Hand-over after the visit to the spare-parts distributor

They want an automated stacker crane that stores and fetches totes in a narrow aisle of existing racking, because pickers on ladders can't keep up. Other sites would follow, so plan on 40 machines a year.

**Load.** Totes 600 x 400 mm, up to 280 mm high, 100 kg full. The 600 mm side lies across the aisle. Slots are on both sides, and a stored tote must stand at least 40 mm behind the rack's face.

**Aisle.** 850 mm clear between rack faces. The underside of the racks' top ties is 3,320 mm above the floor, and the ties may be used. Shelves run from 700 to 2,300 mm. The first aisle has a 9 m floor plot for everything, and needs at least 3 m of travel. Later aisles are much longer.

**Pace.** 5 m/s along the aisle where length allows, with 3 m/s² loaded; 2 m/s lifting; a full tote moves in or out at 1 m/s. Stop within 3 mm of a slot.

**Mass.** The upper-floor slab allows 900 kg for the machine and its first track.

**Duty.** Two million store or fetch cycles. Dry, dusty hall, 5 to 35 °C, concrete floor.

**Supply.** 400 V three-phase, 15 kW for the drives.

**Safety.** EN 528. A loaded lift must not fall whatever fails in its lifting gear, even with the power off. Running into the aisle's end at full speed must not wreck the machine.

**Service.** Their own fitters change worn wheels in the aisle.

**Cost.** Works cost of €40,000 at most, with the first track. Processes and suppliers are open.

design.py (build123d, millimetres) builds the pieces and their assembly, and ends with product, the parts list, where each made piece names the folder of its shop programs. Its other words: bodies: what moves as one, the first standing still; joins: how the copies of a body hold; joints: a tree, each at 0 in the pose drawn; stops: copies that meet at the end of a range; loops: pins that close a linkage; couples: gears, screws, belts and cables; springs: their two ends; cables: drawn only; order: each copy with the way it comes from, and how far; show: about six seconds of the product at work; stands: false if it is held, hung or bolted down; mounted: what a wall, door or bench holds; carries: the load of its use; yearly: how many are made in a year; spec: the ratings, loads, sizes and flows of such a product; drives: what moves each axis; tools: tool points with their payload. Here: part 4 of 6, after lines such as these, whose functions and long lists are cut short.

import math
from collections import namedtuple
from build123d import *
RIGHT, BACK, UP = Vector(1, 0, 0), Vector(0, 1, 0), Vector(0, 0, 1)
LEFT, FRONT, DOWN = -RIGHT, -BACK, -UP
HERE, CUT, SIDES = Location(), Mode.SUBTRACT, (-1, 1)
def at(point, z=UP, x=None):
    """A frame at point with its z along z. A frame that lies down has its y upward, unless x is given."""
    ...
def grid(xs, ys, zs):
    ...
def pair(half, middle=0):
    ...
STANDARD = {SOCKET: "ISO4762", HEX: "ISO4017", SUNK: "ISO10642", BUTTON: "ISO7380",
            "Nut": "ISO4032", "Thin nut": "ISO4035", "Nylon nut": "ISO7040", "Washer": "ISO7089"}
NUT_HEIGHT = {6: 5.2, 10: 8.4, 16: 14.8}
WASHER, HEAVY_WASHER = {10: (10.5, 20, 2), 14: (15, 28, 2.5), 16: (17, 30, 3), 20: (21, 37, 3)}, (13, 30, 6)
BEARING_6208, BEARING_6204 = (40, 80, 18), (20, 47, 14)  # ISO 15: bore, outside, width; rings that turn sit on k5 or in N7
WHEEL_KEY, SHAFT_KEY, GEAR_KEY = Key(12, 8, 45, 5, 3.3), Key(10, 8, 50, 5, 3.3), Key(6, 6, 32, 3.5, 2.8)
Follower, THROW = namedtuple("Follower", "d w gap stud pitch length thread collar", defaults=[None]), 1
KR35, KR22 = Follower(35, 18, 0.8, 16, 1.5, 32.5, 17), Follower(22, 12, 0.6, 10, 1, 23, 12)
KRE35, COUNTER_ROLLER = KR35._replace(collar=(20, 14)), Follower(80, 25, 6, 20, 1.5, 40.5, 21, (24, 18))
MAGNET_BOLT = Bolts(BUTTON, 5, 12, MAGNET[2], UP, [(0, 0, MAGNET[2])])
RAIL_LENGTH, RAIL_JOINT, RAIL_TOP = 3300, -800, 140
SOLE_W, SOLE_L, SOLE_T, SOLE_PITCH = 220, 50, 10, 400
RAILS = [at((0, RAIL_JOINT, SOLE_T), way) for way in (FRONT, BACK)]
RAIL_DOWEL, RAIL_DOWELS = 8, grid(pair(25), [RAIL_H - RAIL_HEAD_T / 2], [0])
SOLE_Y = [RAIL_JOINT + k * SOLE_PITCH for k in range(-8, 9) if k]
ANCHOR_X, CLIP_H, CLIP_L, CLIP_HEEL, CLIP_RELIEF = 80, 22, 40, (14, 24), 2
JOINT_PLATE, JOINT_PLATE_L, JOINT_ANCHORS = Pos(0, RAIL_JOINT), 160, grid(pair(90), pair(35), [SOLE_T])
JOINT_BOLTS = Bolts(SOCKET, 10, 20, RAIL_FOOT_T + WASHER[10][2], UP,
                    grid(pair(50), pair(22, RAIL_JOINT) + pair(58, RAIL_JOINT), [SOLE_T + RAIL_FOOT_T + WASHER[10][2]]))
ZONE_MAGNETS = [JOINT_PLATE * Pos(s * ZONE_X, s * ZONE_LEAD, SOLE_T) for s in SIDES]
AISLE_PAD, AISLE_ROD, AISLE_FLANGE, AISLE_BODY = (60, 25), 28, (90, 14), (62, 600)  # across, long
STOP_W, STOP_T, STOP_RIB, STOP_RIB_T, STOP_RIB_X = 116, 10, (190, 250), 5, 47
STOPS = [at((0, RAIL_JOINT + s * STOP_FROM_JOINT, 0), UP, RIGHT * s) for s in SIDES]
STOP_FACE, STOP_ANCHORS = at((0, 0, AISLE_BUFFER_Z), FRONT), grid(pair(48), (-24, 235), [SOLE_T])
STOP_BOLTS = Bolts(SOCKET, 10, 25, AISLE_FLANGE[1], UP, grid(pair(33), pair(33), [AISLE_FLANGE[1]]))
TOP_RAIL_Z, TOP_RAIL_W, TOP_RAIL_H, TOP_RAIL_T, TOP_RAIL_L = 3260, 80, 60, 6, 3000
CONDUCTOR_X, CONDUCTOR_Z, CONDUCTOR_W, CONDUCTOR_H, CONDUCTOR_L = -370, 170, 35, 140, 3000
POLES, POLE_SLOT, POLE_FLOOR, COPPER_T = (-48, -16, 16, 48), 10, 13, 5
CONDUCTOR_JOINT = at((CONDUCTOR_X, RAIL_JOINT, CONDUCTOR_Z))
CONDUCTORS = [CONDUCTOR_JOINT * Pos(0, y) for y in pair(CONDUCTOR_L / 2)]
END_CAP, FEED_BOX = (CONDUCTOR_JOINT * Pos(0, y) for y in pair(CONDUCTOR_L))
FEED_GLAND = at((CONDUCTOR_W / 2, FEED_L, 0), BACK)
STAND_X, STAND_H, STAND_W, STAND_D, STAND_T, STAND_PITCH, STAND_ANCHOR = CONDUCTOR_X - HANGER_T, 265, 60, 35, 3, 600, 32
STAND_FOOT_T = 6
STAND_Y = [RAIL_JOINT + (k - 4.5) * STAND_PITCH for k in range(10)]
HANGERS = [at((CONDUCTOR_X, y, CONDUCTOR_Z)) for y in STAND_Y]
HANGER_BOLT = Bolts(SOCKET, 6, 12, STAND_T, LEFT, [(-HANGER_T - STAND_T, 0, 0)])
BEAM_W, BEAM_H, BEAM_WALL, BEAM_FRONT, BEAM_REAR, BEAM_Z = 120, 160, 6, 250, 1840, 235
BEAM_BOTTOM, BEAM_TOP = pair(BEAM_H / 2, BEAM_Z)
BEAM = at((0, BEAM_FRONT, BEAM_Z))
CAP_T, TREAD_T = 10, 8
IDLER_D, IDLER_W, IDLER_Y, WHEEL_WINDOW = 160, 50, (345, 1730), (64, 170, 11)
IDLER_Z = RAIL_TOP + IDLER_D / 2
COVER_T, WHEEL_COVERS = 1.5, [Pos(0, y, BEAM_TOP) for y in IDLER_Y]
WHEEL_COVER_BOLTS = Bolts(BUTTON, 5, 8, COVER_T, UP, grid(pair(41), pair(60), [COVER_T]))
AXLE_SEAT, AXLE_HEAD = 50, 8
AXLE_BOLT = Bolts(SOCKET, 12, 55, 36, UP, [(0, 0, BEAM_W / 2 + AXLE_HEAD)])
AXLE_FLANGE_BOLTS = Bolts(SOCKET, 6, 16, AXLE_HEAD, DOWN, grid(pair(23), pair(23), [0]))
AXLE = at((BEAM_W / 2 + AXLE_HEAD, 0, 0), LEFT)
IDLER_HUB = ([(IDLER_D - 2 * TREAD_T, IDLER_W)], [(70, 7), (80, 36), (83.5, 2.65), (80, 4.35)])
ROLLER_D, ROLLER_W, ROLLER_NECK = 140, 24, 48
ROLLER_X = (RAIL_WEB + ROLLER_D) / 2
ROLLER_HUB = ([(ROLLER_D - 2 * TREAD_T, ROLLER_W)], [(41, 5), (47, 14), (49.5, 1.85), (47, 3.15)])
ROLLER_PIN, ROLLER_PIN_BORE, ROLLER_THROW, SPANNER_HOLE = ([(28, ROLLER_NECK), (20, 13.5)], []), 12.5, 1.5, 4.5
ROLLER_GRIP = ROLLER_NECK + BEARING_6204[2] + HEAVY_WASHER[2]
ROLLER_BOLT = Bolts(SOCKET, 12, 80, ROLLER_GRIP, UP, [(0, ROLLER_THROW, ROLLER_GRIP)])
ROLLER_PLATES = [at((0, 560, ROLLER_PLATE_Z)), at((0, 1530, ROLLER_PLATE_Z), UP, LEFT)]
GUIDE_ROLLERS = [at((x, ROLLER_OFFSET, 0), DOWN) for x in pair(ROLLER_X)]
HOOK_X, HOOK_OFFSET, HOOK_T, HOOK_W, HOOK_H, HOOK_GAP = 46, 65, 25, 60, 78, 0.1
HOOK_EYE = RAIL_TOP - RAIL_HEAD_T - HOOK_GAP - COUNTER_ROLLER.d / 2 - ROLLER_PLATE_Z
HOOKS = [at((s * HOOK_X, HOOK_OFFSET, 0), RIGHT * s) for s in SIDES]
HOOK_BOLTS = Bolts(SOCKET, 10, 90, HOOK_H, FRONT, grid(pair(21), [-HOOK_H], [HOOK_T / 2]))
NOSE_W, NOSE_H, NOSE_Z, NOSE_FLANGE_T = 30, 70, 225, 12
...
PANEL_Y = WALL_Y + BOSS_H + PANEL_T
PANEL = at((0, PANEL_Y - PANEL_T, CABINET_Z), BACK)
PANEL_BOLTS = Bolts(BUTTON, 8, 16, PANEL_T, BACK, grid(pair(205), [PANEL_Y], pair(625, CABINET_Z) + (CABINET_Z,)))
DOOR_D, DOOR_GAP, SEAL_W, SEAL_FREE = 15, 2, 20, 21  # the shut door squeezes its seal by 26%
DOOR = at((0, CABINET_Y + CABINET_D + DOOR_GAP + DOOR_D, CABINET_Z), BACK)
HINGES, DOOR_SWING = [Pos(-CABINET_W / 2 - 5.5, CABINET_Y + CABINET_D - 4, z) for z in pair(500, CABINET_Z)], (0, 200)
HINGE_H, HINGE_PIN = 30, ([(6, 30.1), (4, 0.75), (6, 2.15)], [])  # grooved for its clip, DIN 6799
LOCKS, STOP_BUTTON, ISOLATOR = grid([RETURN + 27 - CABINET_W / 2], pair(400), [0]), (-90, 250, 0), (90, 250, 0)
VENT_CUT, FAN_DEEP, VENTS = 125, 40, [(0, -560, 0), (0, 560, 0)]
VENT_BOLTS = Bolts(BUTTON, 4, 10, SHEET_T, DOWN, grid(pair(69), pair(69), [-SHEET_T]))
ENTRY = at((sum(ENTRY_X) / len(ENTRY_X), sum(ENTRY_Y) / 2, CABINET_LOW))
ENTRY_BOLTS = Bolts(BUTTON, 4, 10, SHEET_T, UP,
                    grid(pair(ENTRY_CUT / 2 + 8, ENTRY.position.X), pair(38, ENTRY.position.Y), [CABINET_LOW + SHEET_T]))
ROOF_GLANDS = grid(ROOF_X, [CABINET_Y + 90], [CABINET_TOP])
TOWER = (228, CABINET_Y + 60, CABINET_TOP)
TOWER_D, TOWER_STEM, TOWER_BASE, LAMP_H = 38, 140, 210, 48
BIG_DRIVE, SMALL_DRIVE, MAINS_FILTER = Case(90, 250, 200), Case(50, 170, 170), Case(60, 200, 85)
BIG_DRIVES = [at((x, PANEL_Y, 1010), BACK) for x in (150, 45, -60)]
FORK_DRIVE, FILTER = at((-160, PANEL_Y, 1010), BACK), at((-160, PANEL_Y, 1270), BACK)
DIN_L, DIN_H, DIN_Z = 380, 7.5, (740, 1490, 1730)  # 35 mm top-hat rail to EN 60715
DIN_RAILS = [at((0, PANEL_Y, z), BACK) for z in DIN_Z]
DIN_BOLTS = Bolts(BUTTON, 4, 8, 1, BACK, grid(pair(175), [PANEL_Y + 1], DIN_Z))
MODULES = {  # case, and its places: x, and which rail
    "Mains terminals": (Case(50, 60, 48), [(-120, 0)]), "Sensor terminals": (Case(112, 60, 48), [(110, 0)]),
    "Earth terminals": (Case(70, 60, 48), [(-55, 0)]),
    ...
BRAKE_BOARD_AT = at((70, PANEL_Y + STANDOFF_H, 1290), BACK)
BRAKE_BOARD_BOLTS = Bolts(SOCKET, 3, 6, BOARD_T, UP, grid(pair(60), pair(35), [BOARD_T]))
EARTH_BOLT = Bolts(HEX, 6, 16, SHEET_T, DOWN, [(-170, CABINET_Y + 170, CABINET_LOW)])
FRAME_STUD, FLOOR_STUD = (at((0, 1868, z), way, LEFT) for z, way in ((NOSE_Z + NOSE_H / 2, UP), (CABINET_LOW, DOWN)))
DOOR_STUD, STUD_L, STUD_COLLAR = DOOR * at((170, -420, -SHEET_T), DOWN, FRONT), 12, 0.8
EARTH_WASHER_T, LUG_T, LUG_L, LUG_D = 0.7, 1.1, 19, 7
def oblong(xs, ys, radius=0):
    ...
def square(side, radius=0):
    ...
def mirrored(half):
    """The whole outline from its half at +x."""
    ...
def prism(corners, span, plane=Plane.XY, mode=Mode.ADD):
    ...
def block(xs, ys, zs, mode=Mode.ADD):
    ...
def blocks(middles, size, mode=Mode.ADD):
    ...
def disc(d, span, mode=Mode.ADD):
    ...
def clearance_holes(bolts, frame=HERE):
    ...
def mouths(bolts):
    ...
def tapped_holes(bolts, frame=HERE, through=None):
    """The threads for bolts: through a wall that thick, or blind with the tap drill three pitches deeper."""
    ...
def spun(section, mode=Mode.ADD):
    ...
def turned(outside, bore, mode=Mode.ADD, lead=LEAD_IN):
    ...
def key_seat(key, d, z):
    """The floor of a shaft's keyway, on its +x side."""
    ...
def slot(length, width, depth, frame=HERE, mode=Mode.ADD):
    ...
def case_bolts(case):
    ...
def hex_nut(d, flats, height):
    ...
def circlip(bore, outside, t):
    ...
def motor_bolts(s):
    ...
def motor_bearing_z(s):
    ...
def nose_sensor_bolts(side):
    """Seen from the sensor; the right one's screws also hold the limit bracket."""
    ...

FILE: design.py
def make_din_rail():
    with BuildPart() as rail:
        prism(mirrored([(13.5, 0), (13.5, DIN_H - 1), (17.5, DIN_H - 1), (17.5, DIN_H), (12.5, DIN_H), (12.5, 1)]),
              pair(DIN_L / 2), Plane.YZ)
        clearance_holes(DIN_BOLTS, DIN_RAILS[0])
    return rail.part


def panel_case(case, fins):
    with BuildPart() as unit:
        prism(oblong(pair(case.w / 2), pair(case.h / 2), 3), (0, case.d))
        block(pair(case.w / 2 - 4), pair(case.h / 2 + 15), (0, case_bolts(case).grip))
        if fins:
            blocks(grid([(k - (fins - 1) / 2) * 10 for k in range(fins)], [0], [28]), (6, case.h, 40), CUT)
        blocks(grid([0], (-0.3 * case.h, 0, 0.3 * case.h), [case.d]), (0.5 * case.w, 0.16 * case.h, 12))  # plugs
        clearance_holes(case_bolts(case))
    return unit.part


def make_servo_drive():
    return panel_case(BIG_DRIVE, 8)


def make_fork_servo_drive():
    return panel_case(SMALL_DRIVE, 4)


def make_mains_filter():
    return panel_case(MAINS_FILTER, 0)


def rail_module(name):
    case = MODULES[name][0]
    ways = [(k - (case.w // 14 - 1) / 2) * 12 for k in range(case.w // 14)]
    with BuildPart() as unit:
        prism(mirrored([(17.5, 0), (17.5, -1), (16, -1), (16, -5), (case.h / 2, -5), (case.h / 2, 0.7 * case.d),
                        (case.h / 4, 0.7 * case.d), (case.h / 4, case.d)]), pair(case.w / 2), Plane.YZ)
        blocks(grid(ways, pair(0.38 * case.h), [0.7 * case.d]), (7, 7, 8), CUT)  # terminals
    return unit.part


def make_mains_terminals():
    return rail_module("Mains terminals")


def make_earth_terminals():
    return rail_module("Earth terminals")


def make_sensor_terminals():
    return rail_module("Sensor terminals")


def make_circuit_breaker():
    return rail_module("Circuit breaker")


def make_contactor():
    return rail_module("Contactor")


def make_power_supply():
    return rail_module("Power supply")


def make_controller():
    return rail_module("Controller")


def make_safety_controller():
    return rail_module("Safety controller")


def make_input_output_module():
    return rail_module("Input output module")


def make_network_switch():
    return rail_module("Network switch")


def make_hinge_pin_leaf():
    with BuildPart() as leaf:
        disc(10, (-HINGE_H, 0))
        turned(*HINGE_PIN)
        block((2.5, 5.5), (-25, 0), (-HINGE_H, -1))
    return leaf.part


def make_hinge_door_leaf():
    with BuildPart() as leaf:
        disc(10, (0, HINGE_H))
        block((2.5, 5.5), (0, 13), (1, HINGE_H))
        disc(6.1, (0, HINGE_H), CUT)
    return leaf.part


def make_hinge_clip():
    return circlip(4, 9, 0.7)


def make_door_seal():
    with BuildPart() as seal:
        for inset, mode in zip(pair(SEAL_W / 2, 14), (Mode.ADD, CUT)):
            prism(oblong(pair(CABINET_W / 2 - inset), pair(CABINET_H / 2 - inset), 28 - inset),
                  (-SHEET_T - SEAL_FREE, -SHEET_T), mode=mode)
    return seal.part


def make_lock_barrel():
    with BuildPart() as barrel:
        spun([(6.55, -18.6), (9.5, -18.6), (9.5, 0), (13, 0), (11.5, 3), (6.55, 3)])
    return barrel.part


def make_lock_spindle():
    with BuildPart() as spindle:
        disc(13, (-18.7, 3.1))
        disc(17, (3.1, 5))
        block(pair(2), pair(8), (5, 18))
        block(pair(4), pair(4), (-21.5, -18.7))
    return spindle.part


def make_lock_cam():
    with BuildPart() as cam:
        slot(44, 16, 2, at((-14, 0, -20.7)))
        block(pair(4), pair(4), (-21.5, -18.7), CUT)
    return cam.part


def make_lock_nut():
    return hex_nut(19, 22, 3)


def make_stop_button():
    with BuildPart() as button:
        spun([(0, -13), (11, -13), (11, 0), (15, 0), (15, 11), (11, 11), (11, 20), (20, 24), (20, 39, 6), (0, 39)])
    return button.part


def contact_block(w, h, deep):
    with BuildPart() as contacts:
        prism(oblong(pair(w / 2), pair(h / 2), 3), (-deep, -8))
        disc(29, (-8, -SHEET_T))
        disc(22, (-15, 0), CUT)
    return contacts.part


def make_stop_contacts():
    return contact_block(30, 38, 47)


def make_isolator_handle():
    with BuildPart() as handle:
        disc(22, (-13, 0))
        prism(square(64, 5), (0, 8))
        disc(46, (8, 18))
        slot(56, 12, 16, at((0, 0, 18), UP, BACK))
    return handle.part


def make_isolator_contacts():
    return contact_block(58, 64, 70)


def vent_grille(deep):
    with BuildPart() as vent:
        prism(square(152, 6), (0, 15))
        chamfer(vent.edges().group_by(Axis.Z)[-1], 2)
        prism(square(VENT_CUT - 1, 3), (-deep, 0))
        disc(116, (-deep, 4), CUT)
        blocks(grid([0], range(-50, 51, 10), [9]), (116, 5, 12), CUT)
        tapped_holes(VENT_BOLTS)
    return vent.part


def make_outlet_filter():
    return vent_grille(10)


def make_filter_fan():
    with BuildPart() as fan:
        add(vent_grille(FAN_DEEP))
        disc(44, (-FAN_DEEP, -10))
        blocks([Rot(0, 0, 60 * k) * Pos(40, 0, -25) * Rot(40, 0, 0) for k in range(6)], (38, 24, 1.5))  # blades
    return fan.part


# ---- Where each copy stands, on which body, and the order in which they go together

places, bodies, fasteners = {}, {"track": []}, {}
joins, joints, loops, couples = [], [], [], []


def heading(frame, way=UP):
    return (frame * Pos(way)).position - frame.position


def copies(piece, body, *frames):
    first = len(places.setdefault(piece, []))
    places[piece] += frames
    names = [f"{piece}-{first + k + 1}" for k in range(len(frames))]
    bodies.setdefault(body, []).extend(names)
    return names


def last(piece):
    return f"{piece}-{len(places[piece])}"


def put(names, way=None, travel=150, **how):
    return [{"put": names, **({"from": way, "travel": travel} if way else {}), **how}]


def fit(piece, body, frames, way=None, travel=150, path=None, **joined):
    """A step that puts copies at frames; weld=, press= and the like name what each is joined to."""
    names = copies(piece, body, *frames) if isinstance(frames, list) else copies(piece, body, frames)
    for kind, others in joined.items():
        joins.extend([name, other, kind] for name in names for other in ([others] if isinstance(others, str) else others))
    return put(names, path=path) if path else put(names, way, travel)


def group(name, steps, way=None, travel=150, **how):
    return [{"group": name, "steps": steps}] + put(["@" + name], way, travel, **how)


def standard(kind, m, length=None):
    size = f"M{m}x{length}" if length else f"M{m}"
    fasteners[f"{kind} {size}"] = {"bought": f"{STANDARD[kind]} {size}", "finish": "zinc steel"}
    return f"{kind} {size}"


def screw(bolts, body, frame=HERE, **how):
    names = copies(standard(*bolts[:3]), body, *[frame * at(p, bolts.way) for p in bolts.heads])
    return put(names, **how) if how else put(names, heading(frame, bolts.way), bolts.length + 5)


def screw_aside(bolts, body, frame=HERE):
    """Screws under an overhang, brought in from the left and the right."""
    return [step for s in SIDES for step in screw(bolts._replace(heads=[p for p in bolts.heads if p[0] * s > 0]), body, frame,
                                                  path=[heading(frame, bolts.way) * (bolts.length + 2),
                                                        heading(frame, RIGHT) * s * 150])]


def hinge(body, on, frame, **more):
    joints.append({"name": body, "type": "hinge", "on": on, "moves": body, "at": frame.position, "axis": heading(frame), **more})


def slide(name, body, on, point, axis, stroke):
    joints.append({"name": name, "type": "slide", "on": on, "moves": body, "at": point, "axis": axis, "range": stroke})


def runs_on(wheel, piece, rail):
    couples.append({"follows": wheel, "drive": "travel", "friction": True, "between": [last(piece), rail]})


def ball_bearing(kind, frame, inner, outer, way, travel=100):
    return put(copies(f"{kind} bearing inner", inner, frame) + copies(f"{kind} bearing outer", outer, frame), way, travel)


def tread(kind, body, frame):
    """The hub, blasted and primed with a bonding agent, stands in the mould while its tread is cast on."""
    steps = fit(f"{kind} hub", body, frame)
    joins.append([*copies(f"{kind} tread", body, frame), last(f"{kind} hub"), "overmould"])
    return steps + put([last(f"{kind} tread")], in_place="poured")


def seat_bearings(kind, hub, sizes, count, body, frame):
    (_, lip), (_, seat), steps = *sizes[1][:2], []
    for k in range(count):
        steps += ball_bearing(kind, frame * Pos(0, 0, lip + k * seat / count), "base", body, heading(frame))
        joins.append([last(f"{kind} bearing outer"), last(hub), "press"])
    return steps + fit(f"{kind} circlip", body, frame * Pos(0, 0, lip + seat + 0.05), heading(frame), 30)


def axle(y, z):
    frame = Pos(0, y, z) * AXLE
    return (fit("Wheel axle", "base", frame, RIGHT) + screw(AXLE_FLANGE_BOLTS, "base", frame)
            + fit("Axle cup", "base", at((-BEAM_W / 2 - AXLE_HEAD, y, z), RIGHT), LEFT)
            + screw(AXLE_BOLT, "base", at((0, y, z), LEFT)))


def idle_wheel(body, y, cover):
    frame = at((-IDLER_W / 2, y, IDLER_Z), RIGHT)
    hinge(body, "base", frame)
    steps = tread("Idle wheel", body, frame) + seat_bearings("Wheel", "Idle wheel hub", IDLER_HUB, 2, body, frame)
    runs_on(body, "Idle wheel tread", "Floor rail-2")
    return (group(body, steps, path=[UP * 185, LEFT * 200]) + axle(y, IDLER_Z)
            + fit("Wheel cover", "base", cover, LEFT) + screw(WHEEL_COVER_BOLTS, "base", cover))


def guide_roller(body, frame, rail):
    hub, way = frame * Pos(0, 0, ROLLER_NECK - ROLLER_HUB[1][0][1]), heading(frame)
    hinge(body, "base", hub)
    steps = tread("Guide roller", body, hub) + seat_bearings("Roller", "Guide roller hub", ROLLER_HUB, 1, body, hub)
    steps += fit("Roller pin", "base", frame, -way, 50, press=last("Roller bearing inner"))
    runs_on(body, "Guide roller tread", rail)
    return (group(body, steps, way) + fit("Heavy washer", "base", frame * Pos(0, ROLLER_THROW, ROLLER_GRIP - HEAVY_WASHER[2]), way)
            + screw(ROLLER_BOLT, "base", frame))

def counter_roller(name, hook):
    steps = fit("Rail hook", "base", hook)
    steps += cam_followers("Counter roller", COUNTER_ROLLER, "base", [hook * at((-THROW, HOOK_EYE, 0), DOWN, BACK)], HOOK_T)
    return group(name, steps, DOWN) + screw(HOOK_BOLTS, "base", hook)


def barrel(piece, body, frame, wall):
    return (fit(piece, body, frame, heading(frame), 35)
            + fit("Sensor nut", body, frame * Pos(0, 0, -wall - 4), -heading(frame), 30))


def bracket_switch(name, body, frame, bracket="Switch bracket", switch="Proximity switch", bolts=SWITCH_BOLTS):
    steps = fit(bracket, body, frame) + barrel(switch, body, frame * SWITCH, SWITCH_T)
    return group(name, steps, heading(frame)) + screw(bolts, body, frame)


def servo(kind, s, frame, body, rotor):
    hinge(rotor, body, frame)
    names = [n for part in ("housing", "stator", "brake", "encoder") for n in copies(f"{kind} {part}", body, frame)]
    names += copies(f"{kind} bearing", body, *[frame * Pos(0, 0, z) for z in motor_bearing_z(s)])
    return put(names + copies(f"{kind} rotor", rotor, frame), heading(frame), 100) + screw_aside(motor_bolts(s), body, frame)


def reducer(kind, frame, input_frame, body, output, rotor, ratio):
    names = copies(f"{kind} reducer input", rotor, input_frame) + copies(f"{kind} reducer output", output, frame)
    couples.append({"follows": rotor, "drive": output, "ratio": ratio, "between": names, "unit": True})
    return copies(f"{kind} reducer housing", body, frame) + names


def shaft_keys(keys, body, frame):
    return [step for key, d, z in keys for step in
            fit("Wheel key" if key == WHEEL_KEY else "Shaft key", body, frame * key_seat(key, d, z), heading(frame, RIGHT), 20)]


def shaft_end(body, frame):
    return fit("End washer", body, frame * Pos(SHAFT_BOLT.heads[0]), heading(frame, DOWN)) + screw(SHAFT_BOLT, body, frame)


def magnets(body, frames):
    return [step for frame in frames for step in fit("Zone magnet", body, frame, heading(frame), 30) + screw(MAGNET_BOLT, body, frame)]


def washers(bolts, body):
    return fit(standard("Washer", bolts.m), body, [at(p, -bolts.way) for p in bolts.heads], bolts.way, 30)


def track():
    anchors = grid(pair(ANCHOR_X), SOLE_Y, [SOLE_T])
    return (fit("Sole plate", "track", [Pos(0, y) for y in SOLE_Y]) + fit("Joint plate", "track", JOINT_PLATE, UP)
            + fit("Plate anchor", "track", [JOINT_PLATE * Pos(p) for p in JOINT_ANCHORS], UP)
            + fit("Floor rail", "track", RAILS[0], UP)
            + fit("Rail dowel", "track", [RAILS[0] * Pos(x, y, -20) for x, y, _ in RAIL_DOWELS], BACK, press="Floor rail-1")
            + fit("Floor rail", "track", RAILS[1], BACK) + washers(JOINT_BOLTS, "track") + screw_aside(JOINT_BOLTS, "track")
            + fit("Rail clip", "track", [at(p, FRONT if p[0] > 0 else BACK) for p in anchors], UP)
            + fit("Rail anchor", "track", [Pos(x, y, z + CLIP_H) for x, y, z in anchors], UP) + magnets("track", ZONE_MAGNETS))


def base_frame():
    beam = "Base beam-1"
    return (fit("Base beam", "base", BEAM)
            + fit("Beam cap", "base", at((0, BEAM_FRONT, BEAM_Z), FRONT), FRONT, weld=beam)
            + fit("Beam cap", "base", at((0, BEAM_REAR, BEAM_Z), BACK), BACK, weld=beam)
            + fit("Pivot bar", "base", Pos(0, PIVOT_Y, PIVOT_BAR_Z), FRONT, weld="Beam cap-1")
            + fit("Nose bar", "base", NOSE, FRONT, weld="Pivot bar-1")
            + fit("Tail bar", "base", Pos(0, BEAM_REAR + CAP_T, NOSE_Z), BACK, weld="Beam cap-2")
            + fit("End flange", "base", ENDS[0] * Pos(0, 0, -NOSE_FLANGE_T), FRONT, weld="Nose bar-1")
            + fit("End flange", "base", ENDS[1] * Pos(0, 0, -NOSE_FLANGE_T), BACK, weld="Tail bar-1")
            + fit("Roller plate", "base", ROLLER_PLATES, DOWN, weld=beam)
            + fit("Post pad", "base", POST_PAD, UP, weld=beam) + welded_earth("base", FRAME_STUD, "Tail bar-1")
            + fit("Pedestal side", "base", PEDESTAL_SIDES, UP, weld=beam)
            + fit("Pedestal front", "base", PEDESTAL_FRONT, UP, 300, weld=[beam, "Pedestal side-1", "Pedestal side-2"])
            + fit("Pedestal top", "base", PEDESTAL_TOP, UP, weld=["Pedestal front-1", "Pedestal side-1", "Pedestal side-2"]))


def on_tie_rod(x, way=RIGHT):
    return at((x, TIE_Y, NOSE_Z), way)


def drive_arm(s, name, body):
    wheel, rotor, x = f"{name} drive wheel", f"{name} travel rotor", s * DRIVE_X
    plates = [at((x, 0, z)) if s > 0 else at((x, 0, z + ARM_T), DOWN, LEFT) for z in (ARM_LOW, ARM_HIGH)]
    spacers = [Pos(x + s * u, v, ARM_LOW + ARM_T) for u, v in BLOCK_SPOTS]
    shaft, gearbox, seat = Pos(x, 0, SHAFT_Z), Pos(x, 0, ARM_TOP), HOUSING_Z + HOUSING_LIP
    # The range is the spring's; with the tie rod out, the arm swings clear of the rail for service
    hinge(body, "base", Pos(x, PIVOT_Y, NOSE_Z), range=sorted((0, s * CLAMP_SWING)))
    hinge(wheel, body, Pos(x, 0, DRIVE_Z))
    spindle = fit("Drive shaft", wheel, shaft)
    for z, way in ((seat, DOWN), (seat + BEARING_SPAN - BEARING_6208[2], UP)):
        spindle += ball_bearing("Wheel", Pos(x, 0, z), wheel, body, way, 130)
        joins.append([last("Wheel bearing inner"), last("Drive shaft"), "press"])
    steps = (fit("Arm plate", body, plates[0]) + fit("Bearing housing", body, Pos(x, 0, HOUSING_Z), UP)
             + fit("Arm block", body, spacers, UP) + fit("Arm plate", body, plates[1], UP))
    steps += [step for frame in spacers for bolts in BLOCK_BOLTS for step in screw(bolts, body, frame)]
    steps += group(f"{name} spindle", spindle + shaft_keys(DRIVE_KEYS, wheel, shaft), UP, 250)
    steps += fit("Wheel circlip", body, Pos(x, 0, seat + BEARING_SPAN + 0.05), UP)
    steps += group(wheel, tread("Drive wheel", wheel, Pos(x, 0, DRIVE_Z)), DOWN) + shaft_end(wheel, shaft)
    runs_on(wheel, "Drive wheel tread", "Floor rail-2")
    steps += put(reducer("Travel", gearbox, gearbox, body, wheel, rotor, TRAVEL_RATIO)
                 + copies("Travel reducer cap", body, gearbox * GEARBOX_CAP), UP)
    steps += screw_aside(GEARBOX_BOLTS, body, gearbox)  # their key passes through the lower plate's holes
    for side in SIDES:
        nuts = [gearbox * Pos(p) for p in mouths(GEARBOX_BOLTS) if p.X * side > 0]
        steps += put(copies(standard("Nut", GEARBOX_BOLTS.m), body, *nuts), path=[UP * 11.5, RIGHT * side * 80])
    steps += servo("Servo", BIG_SERVO, gearbox * TRAVEL_INPUT, body, rotor)
    if s < 0:
        steps += fit("Tie rod", body, on_tie_rod(TIE_LEFT, LEFT), LEFT, 300)
        for face, way in ((on_tie_rod(-TIE_SEAT, LEFT), LEFT), (on_tie_rod(BLOCK_T - TIE_SEAT - WASHER_SEAT[1]), RIGHT)):
            steps += fit(standard("Washer", 16), body, face, way, TIE_LENGTH)
            steps += fit(standard("Nut", 16), body, face * Pos(0, 0, WASHER[16][2]), way, TIE_LENGTH)
    return (group(f"{name} drive", steps, RIGHT * s, 300)
            + fit("Pivot pin", body, at((x, PIVOT_Y, ARM_TOP + PIVOT_PIN[0][0][1]), DOWN), UP)
            + fit("Pivot circlip", body, at((x, PIVOT_Y, ARM_LOW - 0.15), DOWN), DOWN, 20, snap=last("Pivot pin")))


def pinch_drive():
    t, end = TIE_WASHER[2], SPRING_SEAT + STACK_LENGTH
    return (drive_arm(-1, "left", "rod arm") + drive_arm(1, "right", "clamp arm")
            + fit(standard("Washer", 20), "clamp arm", on_tie_rod(SPRING_SEAT, LEFT), RIGHT, 95)
            + fit("Disc spring stack", "rod arm", on_tie_rod(SPRING_SEAT), RIGHT, 95)
            + fit("Tie rod washer", "rod arm", on_tie_rod(end), RIGHT, 42)
            + fit(standard("Nut", 16), "rod arm", on_tie_rod(end + t), RIGHT, 42)
            + fit(standard("Thin nut", 16), "rod arm", on_tie_rod(end + t + NUT_HEIGHT[16]), RIGHT, 42))


def nose_sensors():
    steps = []
    for s, piece, body in ((-1, "Barcode reader", "rod arm"), (1, "Obstacle sensor", "clamp arm")):
        frame = Pos(s * DRIVE_X, 0, ARM_LOW + ARM_T)
        steps += fit(piece, body, frame, FRONT)  # it is sold with its window cemented in
        steps += fit("Sensor window", body, frame * Pos(s * WINDOW_X, 0), FRONT, glue=last(piece))
        if s > 0:
            steps += group("travel limit", fit("Limit bracket", body, Pos(DRIVE_X, 0, ARM_LOW))
                           + barrel("Arm proximity switch", body, LIMIT_SWITCH, LIMIT_T), RIGHT)
        steps += screw(nose_sensor_bolts(s), body, frame)
    return steps


def hoist():
    pulley, shaft = at((0, HOIST_Y, HOIST_Z), RIGHT), at((HOIST_SHAFT_X, HOIST_Y, HOIST_Z), RIGHT)
    body, motor = "hoist pulley", HOIST_GEARBOX * HOIST_INPUT
    hinge(body, "base", pulley)
    gearmotor = (put(reducer("Hoist", HOIST_GEARBOX, motor, "base", body, "hoist rotor", HOIST_RATIO))
                 + servo("Servo", BIG_SERVO, motor, "base", "hoist rotor"))
    return (fit("Cable bush", "base", at((PEDESTAL_X, CABLE_WAY_Y, PEDESTAL_EXIT_Z), RIGHT, UP), RIGHT, 30, press="Pedestal side-2")
            + fit("Hoist pulley", body, pulley, BACK, 200)
            + group("hoist shaft", fit("Hoist shaft", body, shaft) + shaft_keys(HOIST_KEYS, body, shaft), RIGHT, 200)
            + fit("Hoist spacer", body, at((-PULLEY_W / 2, HOIST_Y, HOIST_Z), LEFT), LEFT)
            + put(copies("Flange bearing housing", "base", FLANGE_BEARING) + copies("Flange bearing inner", body, FLANGE_BEARING),
                  LEFT)
            + screw(FLANGE_BEARING_BOLTS, "base") + shaft_end(body, shaft)
            + group("hoist gearmotor", gearmotor, RIGHT, 200) + screw(HOIST_GEARBOX_BOLTS, "base")
            + fit("Hoist guard", "base", HOIST_GUARD, BACK) + screw(HOIST_GUARD_BOLTS, "base"))


def rope_pulley(housing, wheel, frame, bolts):
    hinge(wheel.lower(), "base", frame)
    return put(copies(housing, "base", frame) + copies(wheel, wheel.lower(), frame), LEFT) + screw(bolts, "base")


def chassis():
    steps = base_frame()
    for z, way in ((PIVOT_BAR_Z, DOWN), (PIVOT_BAR_Z + PIVOT_BAR_H, UP)):
        steps += fit("Pivot bush", "base", [at((x, PIVOT_Y, z), way) for x in pair(DRIVE_X)], way, press="Pivot bar-1")
    for end, y, cover, plate, zone in zip(("front", "rear"), IDLER_Y, WHEEL_COVERS, ROLLER_PLATES, ZONE_BRACKETS):
        steps += idle_wheel(f"{end} wheel", y, cover)
        for k, (roller, hook) in enumerate(zip(GUIDE_ROLLERS, HOOKS), 1):
            steps += guide_roller(f"{end} roller {k}", plate * roller, "Floor rail-2")
            steps += counter_roller(f"{end} hook {k}", plate * hook)
        steps += bracket_switch(f"{end} zone", "base", zone, "Zone bracket", "Zone switch", ZONE_BOLTS)
    steps += pinch_drive() + nose_sensors()
    for end in ENDS:
        steps += fit("End plate", "base", end, heading(end)) + screw(END_BOLTS, "base", end)
        steps += put(copies("Brush holder", "base", end * BRUSH) + copies("Bristles", "base", end * BRUSH), heading(end))
        steps += screw(BRUSH_BOLTS, "base", end)
        joins.append([last("Bristles"), last("Brush holder"), "crimp"])
    for name, frame, seat in zip(("travel laser", "lift laser"), LASER_BRACKETS, LASERS):
        laser = put(copies("Laser", "base", frame * seat) + copies("Laser lens", "base", frame * seat * LASER_LENS))
        laser += fit("Laser bracket", "base", frame, heading(frame, FRONT)) + screw(LASER_BOLTS, "base", frame)
        steps += group(name, laser, heading(frame)) + screw(LASER_BRACKET_BOLTS, "base", frame)
    shoes = [Pos(CONDUCTOR_X, COLLECTOR_Y + SHOE_Y, CONDUCTOR_Z + z) for z in POLES]
    collector = put(copies("Collector", "base", COLLECTOR) + copies("Collector shoe", "base", *shoes))
    collector += fit("Collector arm", "base", COLLECTOR_ARM, RIGHT) + screw(COLLECTOR_BOLTS, "base")
    return (steps + hoist() + bracket_switch("lower limit", "base", LOW_SWITCH)
            + bracket_switch("rear limit", "base", REAR_LIMIT, "Zone bracket", bolts=ZONE_BOLTS)
            + rope_pulley("Rope tensioner", "Rope tensioner wheel", ROPE_TENSIONER, ROPE_TENSIONER_BOLTS)
            + group("collector", collector, LEFT) + screw(COLLECTOR_ARM_BOLTS, "base")
            + fit("Cable tray", "base", TRAY, RIGHT) + screw(TRAY_BOLTS, "base"))


def mast():
    steps = (fit("Mast foot", "base", MAST_FOOT)
             + fit("Mast tube", "base", Pos(0, MAST_FRONT + MAST_D / 2, MAST_LOW), UP, weld="Mast foot-1")
             + fit("Mast spine", "base", MAST_SPINE, BACK, weld=["Mast tube-1", "Mast foot-1"])
             + fit("Mast flange", "base", MAST_FLANGE, UP, weld="Mast tube-1")
             + fit("Guide bar", "base", GUIDE, BACK) + screw(GUIDE_BOLTS, "base") + magnets("base", LIFT_MAGNETS))
    return (fit("Mast dowel", "base", [PEDESTAL_TOP * Pos(x, y, 3) for x, y, _ in FOOT_DOWELS], UP, press="Pedestal top-1")
            + group("mast", steps, UP, 400) + screw_aside(FOOT_BOLTS, "base"))


def cam_followers(kind, f, body, frames, wall=None):
    """Screwed into their seats, or held by a nut behind a wall that thick."""
    steps = []
    for frame in frames:
        stud = copies(f"{kind} stud", body, frame)
        roller = stud[0].replace(" stud-", " ").lower()
        hinge(roller, body, frame)
        steps += put(stud + copies(f"{kind} ring", roller, frame), heading(frame), f.length + 3)
        if wall:
            nut = "Roller nut" if f == KR22 else f"{kind} nut"
            steps += fit(nut, body, frame * at((0, 0, -wall), DOWN), -heading(frame), f.length - wall + 0.5)
    return steps


def carriage_frame():
    body, tubes = "carriage", ["Front tube-1", "Rear tube-1"]
    steps = fit("Front tube", body, CROSS_TUBES[0])
    for k, s in enumerate(SIDES, 1):
        saddle = CROSS_TUBES[0] * at((s * (BEARER_X - (FRAME_TUBE + SADDLE_T) / 2) - SADDLE_T / 2, 0, 0), RIGHT)
        steps += fit("Bearer saddle", body, saddle, RIGHT * s, weld=[tubes[0], f"Fork bearer-{k}"])
    steps += fit("Fork bearer", body, BEARERS, BACK, 200, weld=tubes)
    for turn, bearers in zip(HALF_TURNS, ((1, 2), (2, 1))):
        for leg, k in zip(GUIDE_LEGS, bearers):
            steps += fit("Guide leg", body, FORK * turn * leg, UP, weld=f"Fork bearer-{k}")
    return (steps + fit("Rear tube", body, CROSS_TUBES[1], BACK) + fit("Back plate", body, BACK_PLATE, FRONT, weld=tubes[0])
            + fit("Back rib", body, [at((x - RIB_T / 2, BACK_Y + BACK_T, FRAME_TOP), RIGHT) for x in pair(RIB_X)], BACK, 100,
                  weld=["Back plate-1", tubes[0]]))


def carriage():
    body, steps = "carriage", carriage_frame()
    for s, cheek in zip(SIDES, CHEEKS):
        face = s * (CHEEK_X - CHEEK_T / 2)
        rollers = [at(p, LEFT * s) for p in grid([face], FACE_ROLLER_Y[1:], FACE_ROLLER_Z)]
        rollers += [at(p, FRONT) for p in grid([s * CHEEK_X], [EDGE_ROLLER_Y], EDGE_ROLLER_Z)]
        eccentrics = [at((face, FACE_ROLLER_Y[0], z - THROW), LEFT * s) for z in FACE_ROLLER_Z]
        steps += group(f"{'right' if s > 0 else 'left'} cheek",
                       fit("Roller cheek", body, cheek) + cam_followers("Mast roller", KR35, body, rollers)
                       + cam_followers("Eccentric roller", KRE35, body, eccentrics, CHEEK_T - NUT_POCKET[1]), FRONT)
        for y, tube in zip(FRAME_Y, ("Front tube-1", "Rear tube-1")):
            steps += fit("Frame plug", body, at((s * FRAME_W / 2, y, CROSS_TUBES[0].position.Z), RIGHT * s), RIGHT * s, press=tube)
    for side, catch in (("left", CATCH * Rot(0, 180, 0)), ("right", CATCH)):
        steps += group(f"{side} catch", put(copies("Safety catch", body, catch) + copies("Catch roller", body, catch))
                       + fit("Catch spring", body, catch * CATCH_SPRING_SEAT, BACK), FRONT)
    steps += washers(CHEEK_BOLTS, body) + screw(CHEEK_BOLTS, body)
    steps += fit(CATCH_BOLTS.kind, body, [at(p, BACK) for p in mouths(CATCH_BOLTS)], BACK, CATCH_BOLTS.length + 5)
    steps += fit("Catch linkage", body, CATCH, LEFT, 250) + fit("Catch lever", body, CATCH, RIGHT)
    steps += fit("Zone switch", body, LIFT_ZONE_SWITCH, RIGHT)
    steps += fit("Chain upright", body, UPRIGHT, BACK) + screw(UPRIGHT_BOLTS, body)
    steps += group("fork", fork(), UP, 700) + screw(FORK_BOLTS, body, FORK)
    for s, leg in zip(SIDES, GUIDE_LEGS):
        steps += barrel("Slot sensor", body, FORK * leg * at((*SLOT_SENSOR, GUIDE_LEG_T * (s < 0)), DOWN * s), GUIDE_LEG_T)
    board = JUNCTION_BOX * Pos(0, 0, BOX_BOSS)
    steps += (fit("Junction box", body, JUNCTION_BOX, UP) + screw(BOX_BOLTS, body)
              + fit("Sensor board", body, board, UP) + screw(SENSOR_BOARD_BOLTS, body, board)
              + fit("Junction box lid", body, JUNCTION_BOX * Pos(0, 0, BOX_H), UP) + screw(LID_BOLTS, body, JUNCTION_BOX))
    steps += guard()
    for turn in (FORK * t for t in HALF_TURNS):
        steps += fit("Tote guide", body, turn * TOTE_GUIDE, UP) + screw(TOTE_GUIDE_BOLTS, body, turn)
    return steps


def guard():
    body, half, feet = "carriage", PROFILE / 2, grid(pair(GUARD_X), FRAME_Y, [FRAME_TOP])
    steps = fit("Guard post", body, [Pos(p) for p in feet], UP)
    for x, y, z in feet:
        s = 1 if x > 0 else -1
        front, side = at((x, y - half, WING_Z), FRONT), at((x + s * half, y, BARRIER_Z), RIGHT * s)
        wing = front if s > 0 else at((x, y - half - WING_T, WING_Z), BACK)
        rise = s * (y - sum(FRAME_Y) / 2) * math.tan(math.radians(GAP_SLANT))
        gap = at((x + s * half, y, GAP_Z + rise), RIGHT * s) * Rot(0, 0, 180 * (rise > 0))
        steps += screw(GUARD_BOLT, body, Pos(x, y, z)) + fit("Slot nut", body, [front, gap], UP, 450)
        steps += fit("Slot nut", body, side, UP) + fit("Gap bracket", body, gap * GAP_BRACKET, RIGHT * s) + screw(GAP_BOLTS, body, gap)
        piece, seat = ("Reflector", at((0, 0, GAP_OUT), BACK)) if y == FRAME_Y[0] else ("Photo eye", at((0, -SWITCH_T, GAP_OUT), FRONT))
        steps += barrel(piece, body, gap * GAP_BRACKET * seat, SWITCH_T)
        steps += fit("Sensor wing", body, wing, FRONT, 60) + screw(WING_BOLTS, body, front)
        steps += barrel("Photo eye" if y == FRAME_Y[0] else "Reflector", body,
                        front * Pos(s * WING_EYE[0], WING_EYE[1], WING_T), WING_T)
        steps += fit("Height barrier", body, side, RIGHT * s) + screw(BARRIER_BOLTS, body, side)
    corners = [Pos(x, y, GUARD_Z) * Rot(0, 0, turn) for (x, y, _), turn in zip(feet, (180, 90, 270, 0))]
    steps += fit("Corner cube", body, corners, UP)
    front, rear = (at((half - GUARD_X, y, GUARD_Z), RIGHT) for y in FRAME_Y)
    steps += fit("Guard cross rail", body, front, UP)
    steps += group("rear rail", fit("Guard cross rail", body, rear)
                   + fit("Cable cleat", body, CLEAT, LEFT, clamp="Guard cross rail-2"), UP)
    steps += fit("Guard side rail", body, [at((x, FRAME_Y[0] + half, GUARD_Z), BACK) for x in pair(GUARD_X)], UP)
    return steps + [step for cube in corners for way in (DOWN, LEFT, FRONT)
                    for step in screw(GUARD_BOLT, body, cube * at(way * half, way))]


def stage_guides(body, piece, y, way, wall):
    rollers, pads = ([FORK * at((x, y, TRACK_Z), way) for x in xs] for xs in (FORK_ROLLER_X, SIDE_PAD_X))
    return (fit("Side pad", body, [pad * at((0, 0, SIDE_PAD_H), DOWN) for pad in pads], way, 20, press=piece)
            + cam_followers("Fork roller", KR22, body, rollers, wall))

def fork():
    body, gear, gearbox = "carriage", FORK * at((0, GEAR_W / 2, GEAR_Z), FRONT), FORK * FORK_GEARBOX
    hinge("fork gear", body, gear)
    steps = (fit("Fork wall", body, FORK * WALLS[0])
             + put(reducer("Fork", gearbox, gearbox, body, "fork gear", "fork rotor", FORK_RATIO), FRONT)
             + screw_aside(FORK_GEARBOX_BOLTS, body, FORK)
             + servo("Fork servo", FORK_SERVO, gearbox * FORK_INPUT, body, "fork rotor")
             + fit("Gear key", "fork gear", gearbox * key_seat(GEAR_KEY, 20, GEAR_KEY_Z), RIGHT, 20)
             + fit("Fork gear", "fork gear", gear, BACK) + fit("Large washer", "fork gear", gear * Pos(0, 0, -2), BACK)
             + screw(GEAR_BOLT, "fork gear", FORK))
    for s, name, pin in zip(SIDES, ("left pinion", "right pinion"), PINION_PINS):
        frame = FORK * at((s * PINION_X, GEAR_W / 2, PINION_Z), FRONT) * Rot(0, 0, s * PINION_PHASE)
        hinge(name, body, frame)
        steps += fit("Pinion pin", body, FORK * pin, BACK)
        steps += group(name, fit("Fork pinion", name, frame) + fit("Pinion bush", name, frame, BACK, press=last("Fork pinion")),
                       BACK)
        steps += fit(standard("Washer", 14), body, frame * Pos(0, 0, -THRUST_T - 0.1), BACK)
        steps += fit("Pinion circlip", body, frame * Pos(0, 0, -THRUST_T - 1.15), BACK)
    couples.extend([  # the rack runs off one pinion near each end of its stroke, while the other drives on
        {"follows": "right pinion", "drive": "fork", "ratio": -math.degrees(2 / (MODULE * PINION_TEETH)),
         "between": ["Fork pinion-2", "Fork rack-1"]},
        {"follows": "fork gear", "drive": "right pinion", "ratio": -PINION_TEETH / GEAR_TEETH,
         "between": ["Fork gear-1", "Fork pinion-2"]},
        {"follows": "left pinion", "drive": "fork gear", "ratio": -GEAR_TEETH / PINION_TEETH,
         "between": ["Fork pinion-1", "Fork gear-1"]}])
    for turn in (FORK * t for t in HALF_TURNS):
        steps += fit("Fork tie", body, turn * FORK_TIE, BACK) + fit("Fork stop", body, turn * FORK_STOP, BACK)
        anchor = turn * LOW_ANCHOR
        end = fit("Chain tensioner", body, anchor)
        end += fit(standard("Nut", 6), body, anchor * Pos(0, 0, -CHAIN_TAKE_UP), heading(turn, LEFT))
        steps += group(last("Chain tensioner").lower(), end, heading(turn, RIGHT), 40)
        steps += fit(standard("Nylon nut", 6), body, anchor * at((0, 0, -CHAIN_TAKE_UP - TIE_T), DOWN), heading(turn, LEFT))
    steps += fit("Fork wall", body, FORK * WALLS[1], BACK)
    steps += [step for bolts in TIE_BOLTS + PIN_BOLTS for step in screw(bolts, body, FORK)]
    steps += fit("Gear guard", body, FORK * GEAR_GUARD, DOWN) + screw(GEAR_GUARD_BOLTS, body, FORK)
    steps += fit("Fork foot", body, [FORK * foot for foot in FORK_FEET], DOWN) + screw(WALL_BOLTS, body, FORK)
    steps += fit("Hole plug", body, FORK * at((0, WALL_OUT, GEAR_Z), BACK), BACK, 30, snap="Fork wall-2")
    steps += bracket_switch("centre switch", body, FORK * CENTRE_SWITCH)
    for k, s in enumerate(SIDES, 1):
        steps += stage_guides(body, f"Fork wall-{k}", s * WALL_OUT, BACK * s, WALL_T)

    body = "middle stage"
    slide("fork", body, "carriage", FORK.position + UP * TRACK_Z, RIGHT, pair(STAGE_STROKE))
    middle = fit("Middle plate", body, FORK * MIDDLE_PLATE)
    middle += fit("Fork rack", body, FORK * MIDDLE_PLATE, DOWN) + screw(RACK_BOLTS, body, FORK)
    for turn in (FORK * t for t in HALF_TURNS):
        middle += fit("Sheave block", body, turn * SHEAVE_BLOCK, DOWN) + screw(SHEAVE_BLOCK_BOLTS, body, turn)
        sheave = f"sheave {len(places['Sheave block'])}"
        hinge(sheave, body, turn * SHEAVE_AXIS)
        middle += fit("Chain sheave", sheave, turn * SHEAVE_AXIS * Pos(0, 0, 0.1), DOWN)
        middle += fit("Shoulder screw", body, turn * SHEAVE_AXIS, heading(turn, BACK), 40) + screw(PLATEN_STOP, body, turn)
        middle += put(copies("Leaf chain", body, turn * at((SHEAVE_X, CHAIN_Y, SHEAVE_Z), FRONT)), in_place="threaded")
    steps += fit("Fork track", body, FORK * TRACKS[0], RIGHT, 650)
    steps += group("rear track", fit("Fork track", body, FORK * TRACKS[1]) + screw(CENTRE_FLAG, body, FORK), RIGHT, 650)
    steps += group(body, middle, UP) + screw(TRACK_BOLTS, body, FORK)

    body = "top stage"
    slide("fork top", body, "middle stage", FORK.position + UP * TRACK_Z, RIGHT, pair(STAGE_STROKE))
    couples.append({"follows": "fork top", "drive": "fork", "ratio": 1, "cable": True})  # by two leaf chains
    for s, skirt in zip(SIDES, SKIRTS):
        side = fit("Fork skirt", body, FORK * skirt)
        side += stage_guides(body, last("Fork skirt"), s * (SKIRT_Y - SKIRT_T / 2), FRONT * s, SKIRT_T)
        steps += group(f"{'rear' if s > 0 else 'front'} skirt", side, RIGHT, 650)
    platen = fit("Fork platen", body, FORK * PLATEN)
    for turn in (FORK * t for t in HALF_TURNS):
        platen += fit("Chain block", body, turn * CHAIN_BLOCK, DOWN) + screw(CHAIN_BLOCK_BOLTS, body, turn)
        platen += fit("Chain anchor", body, turn * HIGH_ANCHOR, heading(turn, RIGHT), 40)
    platen += fit("Platen mat", body, FORK * Pos(0, 0, FORK_TOP), UP, glue="Fork platen-1")
    return steps + group("platen", platen, UP) + screw(SKIRT_BOLTS, body, FORK)


def head():
    body, pulley = "head pulley", at((-PULLEY_W / 2, HOIST_Y, HEAD_PULLEY_Z), RIGHT)
    top = Pos(0, HOIST_Y, HEAD_Z + HEAD_T + HEAD_H)
    hinge(body, "base", pulley)
    steps = (fit("Head base", "base", HEAD_BASE)
             + fit("Head cheek", "base",
                   [at((x, HOIST_Y, HEAD_PULLEY_Z), RIGHT) for x in (-BEAM_W / 2, BEAM_W / 2 - HEAD_CHEEK_T)], UP,
                   weld=["Head base-1", "Head top-1"])
             + fit("Head top", "base", top, UP)
             + group(body, fit("Head pulley", body, pulley) + seat_bearings("Wheel", "Head pulley", HEAD_PULLEY, 2, body, pulley),
                     BACK, 250)
             + axle(HOIST_Y, HEAD_PULLEY_Z) + bracket_switch("upper limit", "base", TOP_SWITCH)
             + fit("Cable bush", "base", Pos(0, CABLE_WAY_Y, HEAD_Z + HEAD_T), press="Head base-1", path=[UP * 20, FRONT * 100])
             + fit("Top buffer", "base", [at(p, DOWN) for p in TOP_BUFFERS], DOWN)
             + rope_pulley("Governor housing", "Governor wheel", GOVERNOR, GOVERNOR_BOLTS))
    for k, x in enumerate(pair(ROLLER_X), 1):
        steps += guide_roller(f"top roller {k}", Pos(x, TOP_ROLLER_Y, top.position.Z + HEAD_T), "Top rail-2")
    return group("head", steps, UP) + screw(HEAD_BOLTS, "base")


def belt():
    couples.append({"follows": "hoist pulley", "drive": "lift", "ratio": math.degrees(1 / PULLEY_R), "belt": "Lift belt-1",
                    "between": ["Hoist pulley-1", "Belt clamp-1"]})
    couples.append({"follows": "head pulley", "drive": "hoist pulley", "belt": "Lift belt-1",
                    "between": ["Head pulley-1", "Hoist pulley-1"]})
    steps, body = [], "carriage"
    for end, frame in zip(("lower", "upper"), CLAMP_BLOCKS):  # each clamp is shut on its belt end above the carriage, then let down
        steps += group(f"{end} belt end", fit("Belt block", body, frame) + fit("Belt clamp", body, frame, FRONT)
                       + screw(CLAMP_BOLTS, body, frame), UP, 500)
    steps += put(copies("Lift belt", "base", at((0, HOIST_Y, HOIST_Z), RIGHT)), in_place="threaded")
    steps += washers(MOUNT_BOLTS, body) + screw(MOUNT_BOLTS, body)
    steps += fit("Tension block", body, TENSION_LUGS, BACK) + screw(LUG_BOLTS, body)
    steps += screw(TENSION_BOLT, body, path=[DOWN * (TENSION_BOLT.length + 2), BACK * 50, UP * 500])
    steps += fit(standard("Nylon nut", TENSION_BOLT.m), body, Pos(*mouths(TENSION_BOLT)), UP, 30)
    return steps + fit("Slack belt switch", body, SLACK_SWITCH, UP) + screw(SLACK_BOLTS, body)


def cabinet_post():
    post, (left, right) = "Cabinet post-1", TOP_ARM_X
    steps = (fit("Post foot", "base", POST_FOOT) + fit("Cabinet post", "base", CABINET_POST, UP, weld="Post foot-1")
             + fit("Post cap", "base", Pos(0, POST_Y, POST_TOP), UP, weld=post)
             + fit("Top arm", "base", TOP_ARM, UP, weld="Post cap-1")
             + fit("Arm gusset", "base", TOP_ARM * at((left, -TOP_ARM_W / 2, 0), FRONT), FRONT, weld="Top arm-1")
             + fit("Chain stay", "base", STAYS, LEFT, weld=post) + fit("Chain anchor bar", "base", ANCHOR_BAR, LEFT, weld=post)
             + fit("Chain guide", "base", CHAIN_GUIDE, LEFT) + screw(CHAIN_GUIDE_BOLTS, "base")
             + fit("Arm plug", "base", TOP_ARM * at((left, 0, 0), LEFT), LEFT, press="Top arm-1")
             + fit("Arm plug", "base", TOP_ARM * at((right, 0, 0), RIGHT), RIGHT, press="Top arm-1")
             + fit("Large washer", "base", at(*TOP_ARM_BOLT.heads, BACK), FRONT) + screw(TOP_ARM_BOLT, "base")
             + fit("Braking resistor", "base", RESISTOR, UP) + screw(RESISTOR_BOLTS, "base")
             + fit("Radio link", "base", RADIO, RIGHT) + screw(RADIO_BOLTS, "base"))
    return group("post", steps, UP, 800) + screw(POST_BOLTS, "base")


def through_wall(piece, frame, *more):
    return (put(copies(piece, "base", frame) + list(more), heading(frame), 40)
            + put(copies("Gland nut", "base", frame * Pos(0, 0, -SHEET_T - 3)), path=[heading(frame) * -40, LEFT * 30, BACK * 350]))


def panel():
    steps = fit("Mounting panel", "base", PANEL) + fit("Din rail", "base", DIN_RAILS, BACK) + screw(DIN_BOLTS, "base")
    for x, rail, name in sorted((*spot, name) for name, (_, spots) in MODULES.items() for spot in spots):
        steps += fit(name, "base", DIN_RAILS[rail] * Pos(-x, 0, DIN_H), RIGHT, 450, clamp=f"Din rail-{rail + 1}")
    for name, case, frames in (("Servo drive", BIG_DRIVE, BIG_DRIVES), ("Fork servo drive", SMALL_DRIVE, [FORK_DRIVE]),
                               ("Mains filter", MAINS_FILTER, [FILTER])):
        steps += fit(name, "base", frames, BACK) + [step for frame in frames for step in screw(case_bolts(case), "base", frame)]
    return (steps + fit("Standoff", "base", [BRAKE_BOARD_AT * Pos(p) for p in mouths(BRAKE_BOARD_BOLTS)], BACK)
            + fit("Brake board", "base", BRAKE_BOARD_AT, BACK) + screw(BRAKE_BOARD_BOLTS, "base", BRAKE_BOARD_AT))


def earth_point(body, frame, lugs, path):
    """A serrated washer bites through the paint, under the lugs and their nut."""
    stack = [("Earth lock washer", HERE)] + [("Earth lug", Pos(0, 0, EARTH_WASHER_T + k * LUG_T) * Rot(0, 0, 180 * k))
                                             for k in range(lugs)]
    stack += [(standard("Nut", EARTH_BOLT.m), Pos(0, 0, EARTH_WASHER_T + lugs * LUG_T))]
    return [step for piece, place in stack for step in put(copies(piece, body, frame * place), path=path)]


def welded_earth(body, frame, piece):
    way = heading(frame)
    return fit("Welded earth stud", body, frame, way, weld=piece) + earth_point(body, frame * Pos(0, 0, STUD_COLLAR), 1, [way * 60])


def door():
    body, locks = "door", {name: DOOR * Pos(spot) for name, spot in zip(("lower lock", "upper lock"), LOCKS)}
    hinge(body, "base", HINGES[0], range=DOOR_SWING, after=dict.fromkeys(locks, 90), holds_by="hand")
    steps = (fit("Cabinet door", body, DOOR) + fit("Hinge door leaf", body, HINGES, LEFT, weld="Cabinet door-1")
             + welded_earth(body, DOOR_STUD, "Cabinet door-1") + fit("Door seal", body, DOOR, FRONT, glue="Cabinet door-1"))
    for name, lock in locks.items():
        steps += (fit("Lock barrel", body, lock, BACK) + fit("Lock nut", body, lock * Pos(0, 0, -SHEET_T - 3), FRONT)
                  + fit("Lock spindle", name, lock, BACK) + fit("Lock cam", name, lock, FRONT))
        hinge(name, body, lock, holds_by=[last("Lock cam"), last("Lock barrel")])  # its quarter-turn stops lie inside
    for front, rear, spot in (("Stop button", "Stop contacts", STOP_BUTTON), ("Isolator handle", "Isolator contacts", ISOLATOR)):
        steps += fit(front, body, DOOR * Pos(spot), BACK) + fit(rear, body, DOOR * Pos(spot), FRONT)
    for piece, spot in zip(("Filter fan", "Outlet filter"), VENTS):
        steps += fit(piece, body, DOOR * Pos(spot), BACK) + screw(VENT_BOLTS, body, DOOR * Pos(spot))
    return steps


def cabinet():
    shell = "Cabinet shell-1"
    steps = (fit("Cabinet shell", "base", SHELL) + fit("Cabinet floor", "base", FLOOR, DOWN, weld=shell)
             + fit("Cabinet roof", "base", ROOF, UP, weld=shell) + fit("Hinge pin leaf", "base", HINGES, LEFT, weld=shell)
             + fit("Weld boss", "base", [at(p, FRONT) for p in mouths(PANEL_BOLTS)], BACK, 350, weld=shell)
             + fit("Earth stud", "base", at(*EARTH_BOLT.heads, DOWN), DOWN)
             + earth_point("base", at(*mouths(EARTH_BOLT), UP, FRONT), 2, [UP * 40, BACK * 200])
             + welded_earth("base", FLOOR_STUD, "Cabinet floor-1")
             + fit("Cable entry", "base", ENTRY, DOWN) + screw(ENTRY_BOLTS, "base"))
    for frame in map(Pos, ROOF_GLANDS):
        steps += through_wall("Cable gland", frame)
    lamps = [n for k, colour in enumerate(("Green", "Amber", "Red"))
             for n in copies(f"{colour} lamp", "base", Pos(TOWER) * Pos(0, 0, TOWER_BASE + k * LAMP_H))]
    return (group("cabinet", steps + through_wall("Tower stem", Pos(TOWER), *lamps), BACK, 500)
            + fit("Backing bar", "base", BACKING_BAR, BACK, 350) + screw(CABINET_BOLTS, "base")
            + group("panel", panel(), BACK, 400) + screw(PANEL_BOLTS, "base")
            + group("door", door(), path=[UP * 35, LEFT * 12, BACK * 200])  # it is hung while open
            + fit("Hinge clip", "base", [frame * Pos(0, 0, HINGE_H + 0.1) for frame in HINGES], UP, 20))


def conductor_rail():
    steps = []
    for frame, way in zip(CONDUCTORS, (None, BACK)):
        if way:
            steps += fit("Conductor joiner", "track", [CONDUCTOR_JOINT * Pos(0, 0, z) for z in POLES], way)
            steps += fit("Joint cover", "track", CONDUCTOR_JOINT, way)
        steps += put(copies("Conductor housing", "track", frame)
                     + copies("Conductor bar", "track", *[frame * Pos(0, 0, z) for z in POLES]), way)
    for k, s in enumerate(SIDES, 1):
        steps += fit("Conductor hanger", "track", [h for h in HANGERS if s * (h.position.Y - RAIL_JOINT) > 0], BACK * s, CONDUCTOR_L,
                     clamp=f"Conductor housing-{k}")
    inlet = copies("Feed box", "track", FEED_BOX) + copies("Mains gland", "track", FEED_BOX * FEED_GLAND)
    return steps + put(inlet, BACK)


def aisle():
    stands = [Pos(STAND_X, y) for y in STAND_Y] + FLAGS
    steps = []
    for k, stand in enumerate(stands, 1):
        steps += group(f"stand {k}", fit("Conductor foot", "track", stand)
                       + fit("Conductor post", "track", stand, UP, weld=f"Conductor foot-{k}"), UP, 20)
    steps += fit("Post anchor", "track", [s * Pos(STAND_ANCHOR, 0, STAND_FOOT_T) for s in stands], UP, 100)
    steps += group("conductor rail", conductor_rail(), UP, 250)
    return steps + screw(HANGER_BOLT._replace(heads=[(h * Pos(*HANGER_BOLT.heads)).position for h in HANGERS]), "track")


def chain_kinks(rolled=0):
    """The angle of each link to the one before it, when the loop has rolled up by that many links."""
    return [0] * (FIXED_LINKS - rolled) + [CHAIN_KINK] * BENT_LINKS + [0] * (MOVING_LINKS - 1 + rolled)


def cable_chain():
    """Each link's cheeks are sprung over the pins of the one before it."""
    steps = (fit("Moving chain bracket", "carriage", MOVING_CHAIN_END, BACK, 40) + screw(CHAIN_BOLTS[0], "carriage")
             + fit("Fixed chain bracket", "base", FIXED_CHAIN_END, FRONT, 40) + screw(CHAIN_BOLTS[1], "base"))
    frame, on = FIXED_CHAIN_END, "base"
    for k, kink in enumerate(chain_kinks(), 1):
        frame, body = frame * Rot(0, 0, kink), f"chain link {k}"
        hinge(body, on, frame, range=[-kink - LINK_BACK_BEND, CHAIN_KINK - kink], limp=True)
        steps += put(copies("Chain link", body, frame), in_place="opened")
        frame, on = frame * Pos(CHAIN_PITCH, 0), body
    loops.append({"between": [on, "carriage"], "at": MOVING_CHAIN_END.position, "axis": LEFT})
    return steps


def aisle_end(stop):
    face, ribs = stop * STOP_FACE, [stop * at((x - STOP_RIB_T / 2, STOP_T, SOLE_T), RIGHT) for x in pair(STOP_RIB_X)]
    stand = fit("Stop foot", "track", stop) + fit("End stop", "track", face, UP, weld=last("Stop foot"))
    stand += fit("Stop rib", "track", ribs, UP, 300, weld=[last("Stop foot"), last("End stop")])
    buffer = copies("Aisle buffer body", "track", face) + copies("Aisle buffer rod", "track", face)
    return (group(last("End stop").lower(), stand, UP) + fit("Plate anchor", "track", [stop * Pos(p) for p in STOP_ANCHORS], UP, 300)
            + put(buffer, path=[heading(face) * (AISLE_BODY[1] + 10), UP * 150]) + screw(STOP_BOLTS, "track", face))


slide("travel", "base", "track", (0, 0, RAIL_TOP), BACK, TRAVEL)
slide("lift", "carriage", "base", (0, GUIDE_Y + GUIDE_T / 2, CHEEK_Z), UP, LIFT)
order = (track() + aisle() + aisle_end(STOPS[1]) + group("chassis", chassis(), FRONT, 6200)
         + aisle_end(STOPS[0]) + fit("Conductor end cap", "track", END_CAP, FRONT)
         + fit("Buffer", "base", [Pos(0, y, BEAM_TOP) for y in FRAME_Y], UP) + mast()
         + group("carriage", carriage(), UP, 2700) + head() + belt() + cabinet_post() + cable_chain() + cabinet()
         + [step for rail in RAILS for step in fit("Top rail", "track", Pos(0, 0, TOP_RAIL_Z - SOLE_T) * rail, UP)])


# ---- Cables
# Rails: 3 x 400 V, 32 A: feed box, conductor rail, collector, mains terminals, isolator, breaker, filter,
#        two contactors in series, drives: 6 mm2, with short taps of 2.5 mm2 to the power supply and the fork's drive.
#        560 V link, shared by the four drives, with the braking resistor on the hoist's drive: 2 x 6 mm2, 2 x 2.5 to the fork's.
#        24 V, 10 A: from the power supply behind the breaker, for controllers, boards, brakes, sensors, network switch, tower and fan.
# Travel motors and hoist motor (10 A, 25 peak): servo drives 3, 2 and 1, by 4 x 2.5 mm2 cables with a brake pair, along the tray.
# Fork motor (2.2 A, 6.6 peak): fork servo drive, by a screened 4 x 0.75 mm2 cable and a 2 x 0.5 for its brake, through the cable chain.
# Encoders: each to its drive, by a cable beside the motor's.
# Brakes (24 V, 1 A): the brake board's four channels, gated by the drives and fed through two contacts of the safety controller.
# Lasers, barcode reader and radio: Ethernet, with their power, from the network switch. The lasers give the axes' true positions.
# Obstacle sensor, final limits, zone switches and the governor's switch: sensor terminals, then fail-safe inputs.
# Earth: the fourth conductor, the mains terminals, the cabinet's stud; straps to door and base; a core in each motor's cable.
#        The earth terminals bond their rail and the bare panel, and feed each drive, the filter and the power supply with 10 mm2.
#        The resistor's case has a core in its cable.
# Each zone switch latches as it passes its magnet; from there to the end the safety controller holds the speed under a braking ramp.
# Travel needs the fork centred and both slanted beams free; storing needs an empty slot.
# Stop button (two channels), final limits, ramps, governor and slack belt: the safety controller has the drives brake at 4 m/s2,
#        then drops their safe-torque-off inputs, the brakes and both contactors. The resistor's thermal switch drops the contactors.
# The safety gear needs no current, and only the governor's rope trips it.

cables, JACKET, GREEN, BLUE, EARTH = [], "black rubber", "#6f9a58 plastic", "#2050b0 plastic", "#9ab82c plastic"
MODULE_WIRES_Y, DRIVE_WIRES_Y, SIDE_WIRES_X = PANEL_Y + 150, PANEL_Y + 248, 215
MAINS_WIRES_X, MAINS_D, TAP_D = 235, 11, 8  # three single cores of 6 mm2, and of 2.5 mm2
MOTOR_WIRES_Y, EARTH_WIRES_X = PANEL_Y + 278, 204
LINK_ROW, EARTH_ROW = 0.84, -1.16  # the link's pins lie low in a drive's top plug, the earth's low in its bottom plug


def rounded(d, *route):
    """route: corners, each on the body last named before it. They are rounded to four diameters where there is room."""
    corners = []
    for item in route:
        if isinstance(item, str):
            body = item
        else:
            corners.append((body, Vector(item)))
    legs = [b - a for (_, a), (_, b) in zip(corners, corners[1:])]
    room = [leg.length / (1.05 if k in (0, len(legs) - 1) else 2.05) for k, leg in enumerate(legs)]
    ways = [leg.normalized() for leg in legs]
    through = [[*corners[0], ways[0]]]
    for k, (body, p) in enumerate(corners[1:-1]):
        back = min(4 * d * math.tan(math.radians(ways[k].get_angle(ways[k + 1]) / 2)) + 1, *room[k:k + 2])
        through += [[body, p - ways[k] * back, ways[k]], [body, p + ways[k + 1] * back, ways[k + 1]]]
    return through + [[*corners[-1], ways[-1]]]


def cable(d, finish, *route):
    cables.append({"d": d, "finish": finish, "through": rounded(d, *route)})


def lead(frame, point, way, length):
    """A cable's end at point of a piece that stands at frame, and its first corner."""
    return [(frame * Pos(Vector(point) + way * s)).position for s in (0, length)]


def sensor_lead(frame, length=20):
    return lead(frame, UP * SENSOR_TAIL, UP, length)


def terminal(name, row, x=0, copy=0):
    case, spots = MODULES[name]
    x, z = spots[copy][0] + x, DIN_Z[spots[copy][1]] + row * 0.38 * case.h
    return [Vector(x, PANEL_Y + DIN_H + 0.7 * case.d, z), Vector(x, MODULE_WIRES_Y, z)]


def low_lead(name, row, x):
    """A terminal's lead that turns off close to the panel, under the others of its row."""
    start = terminal(name, row, x)[0]
    return [start, start + BACK * 40, start + (0, 40, 45 * row)]
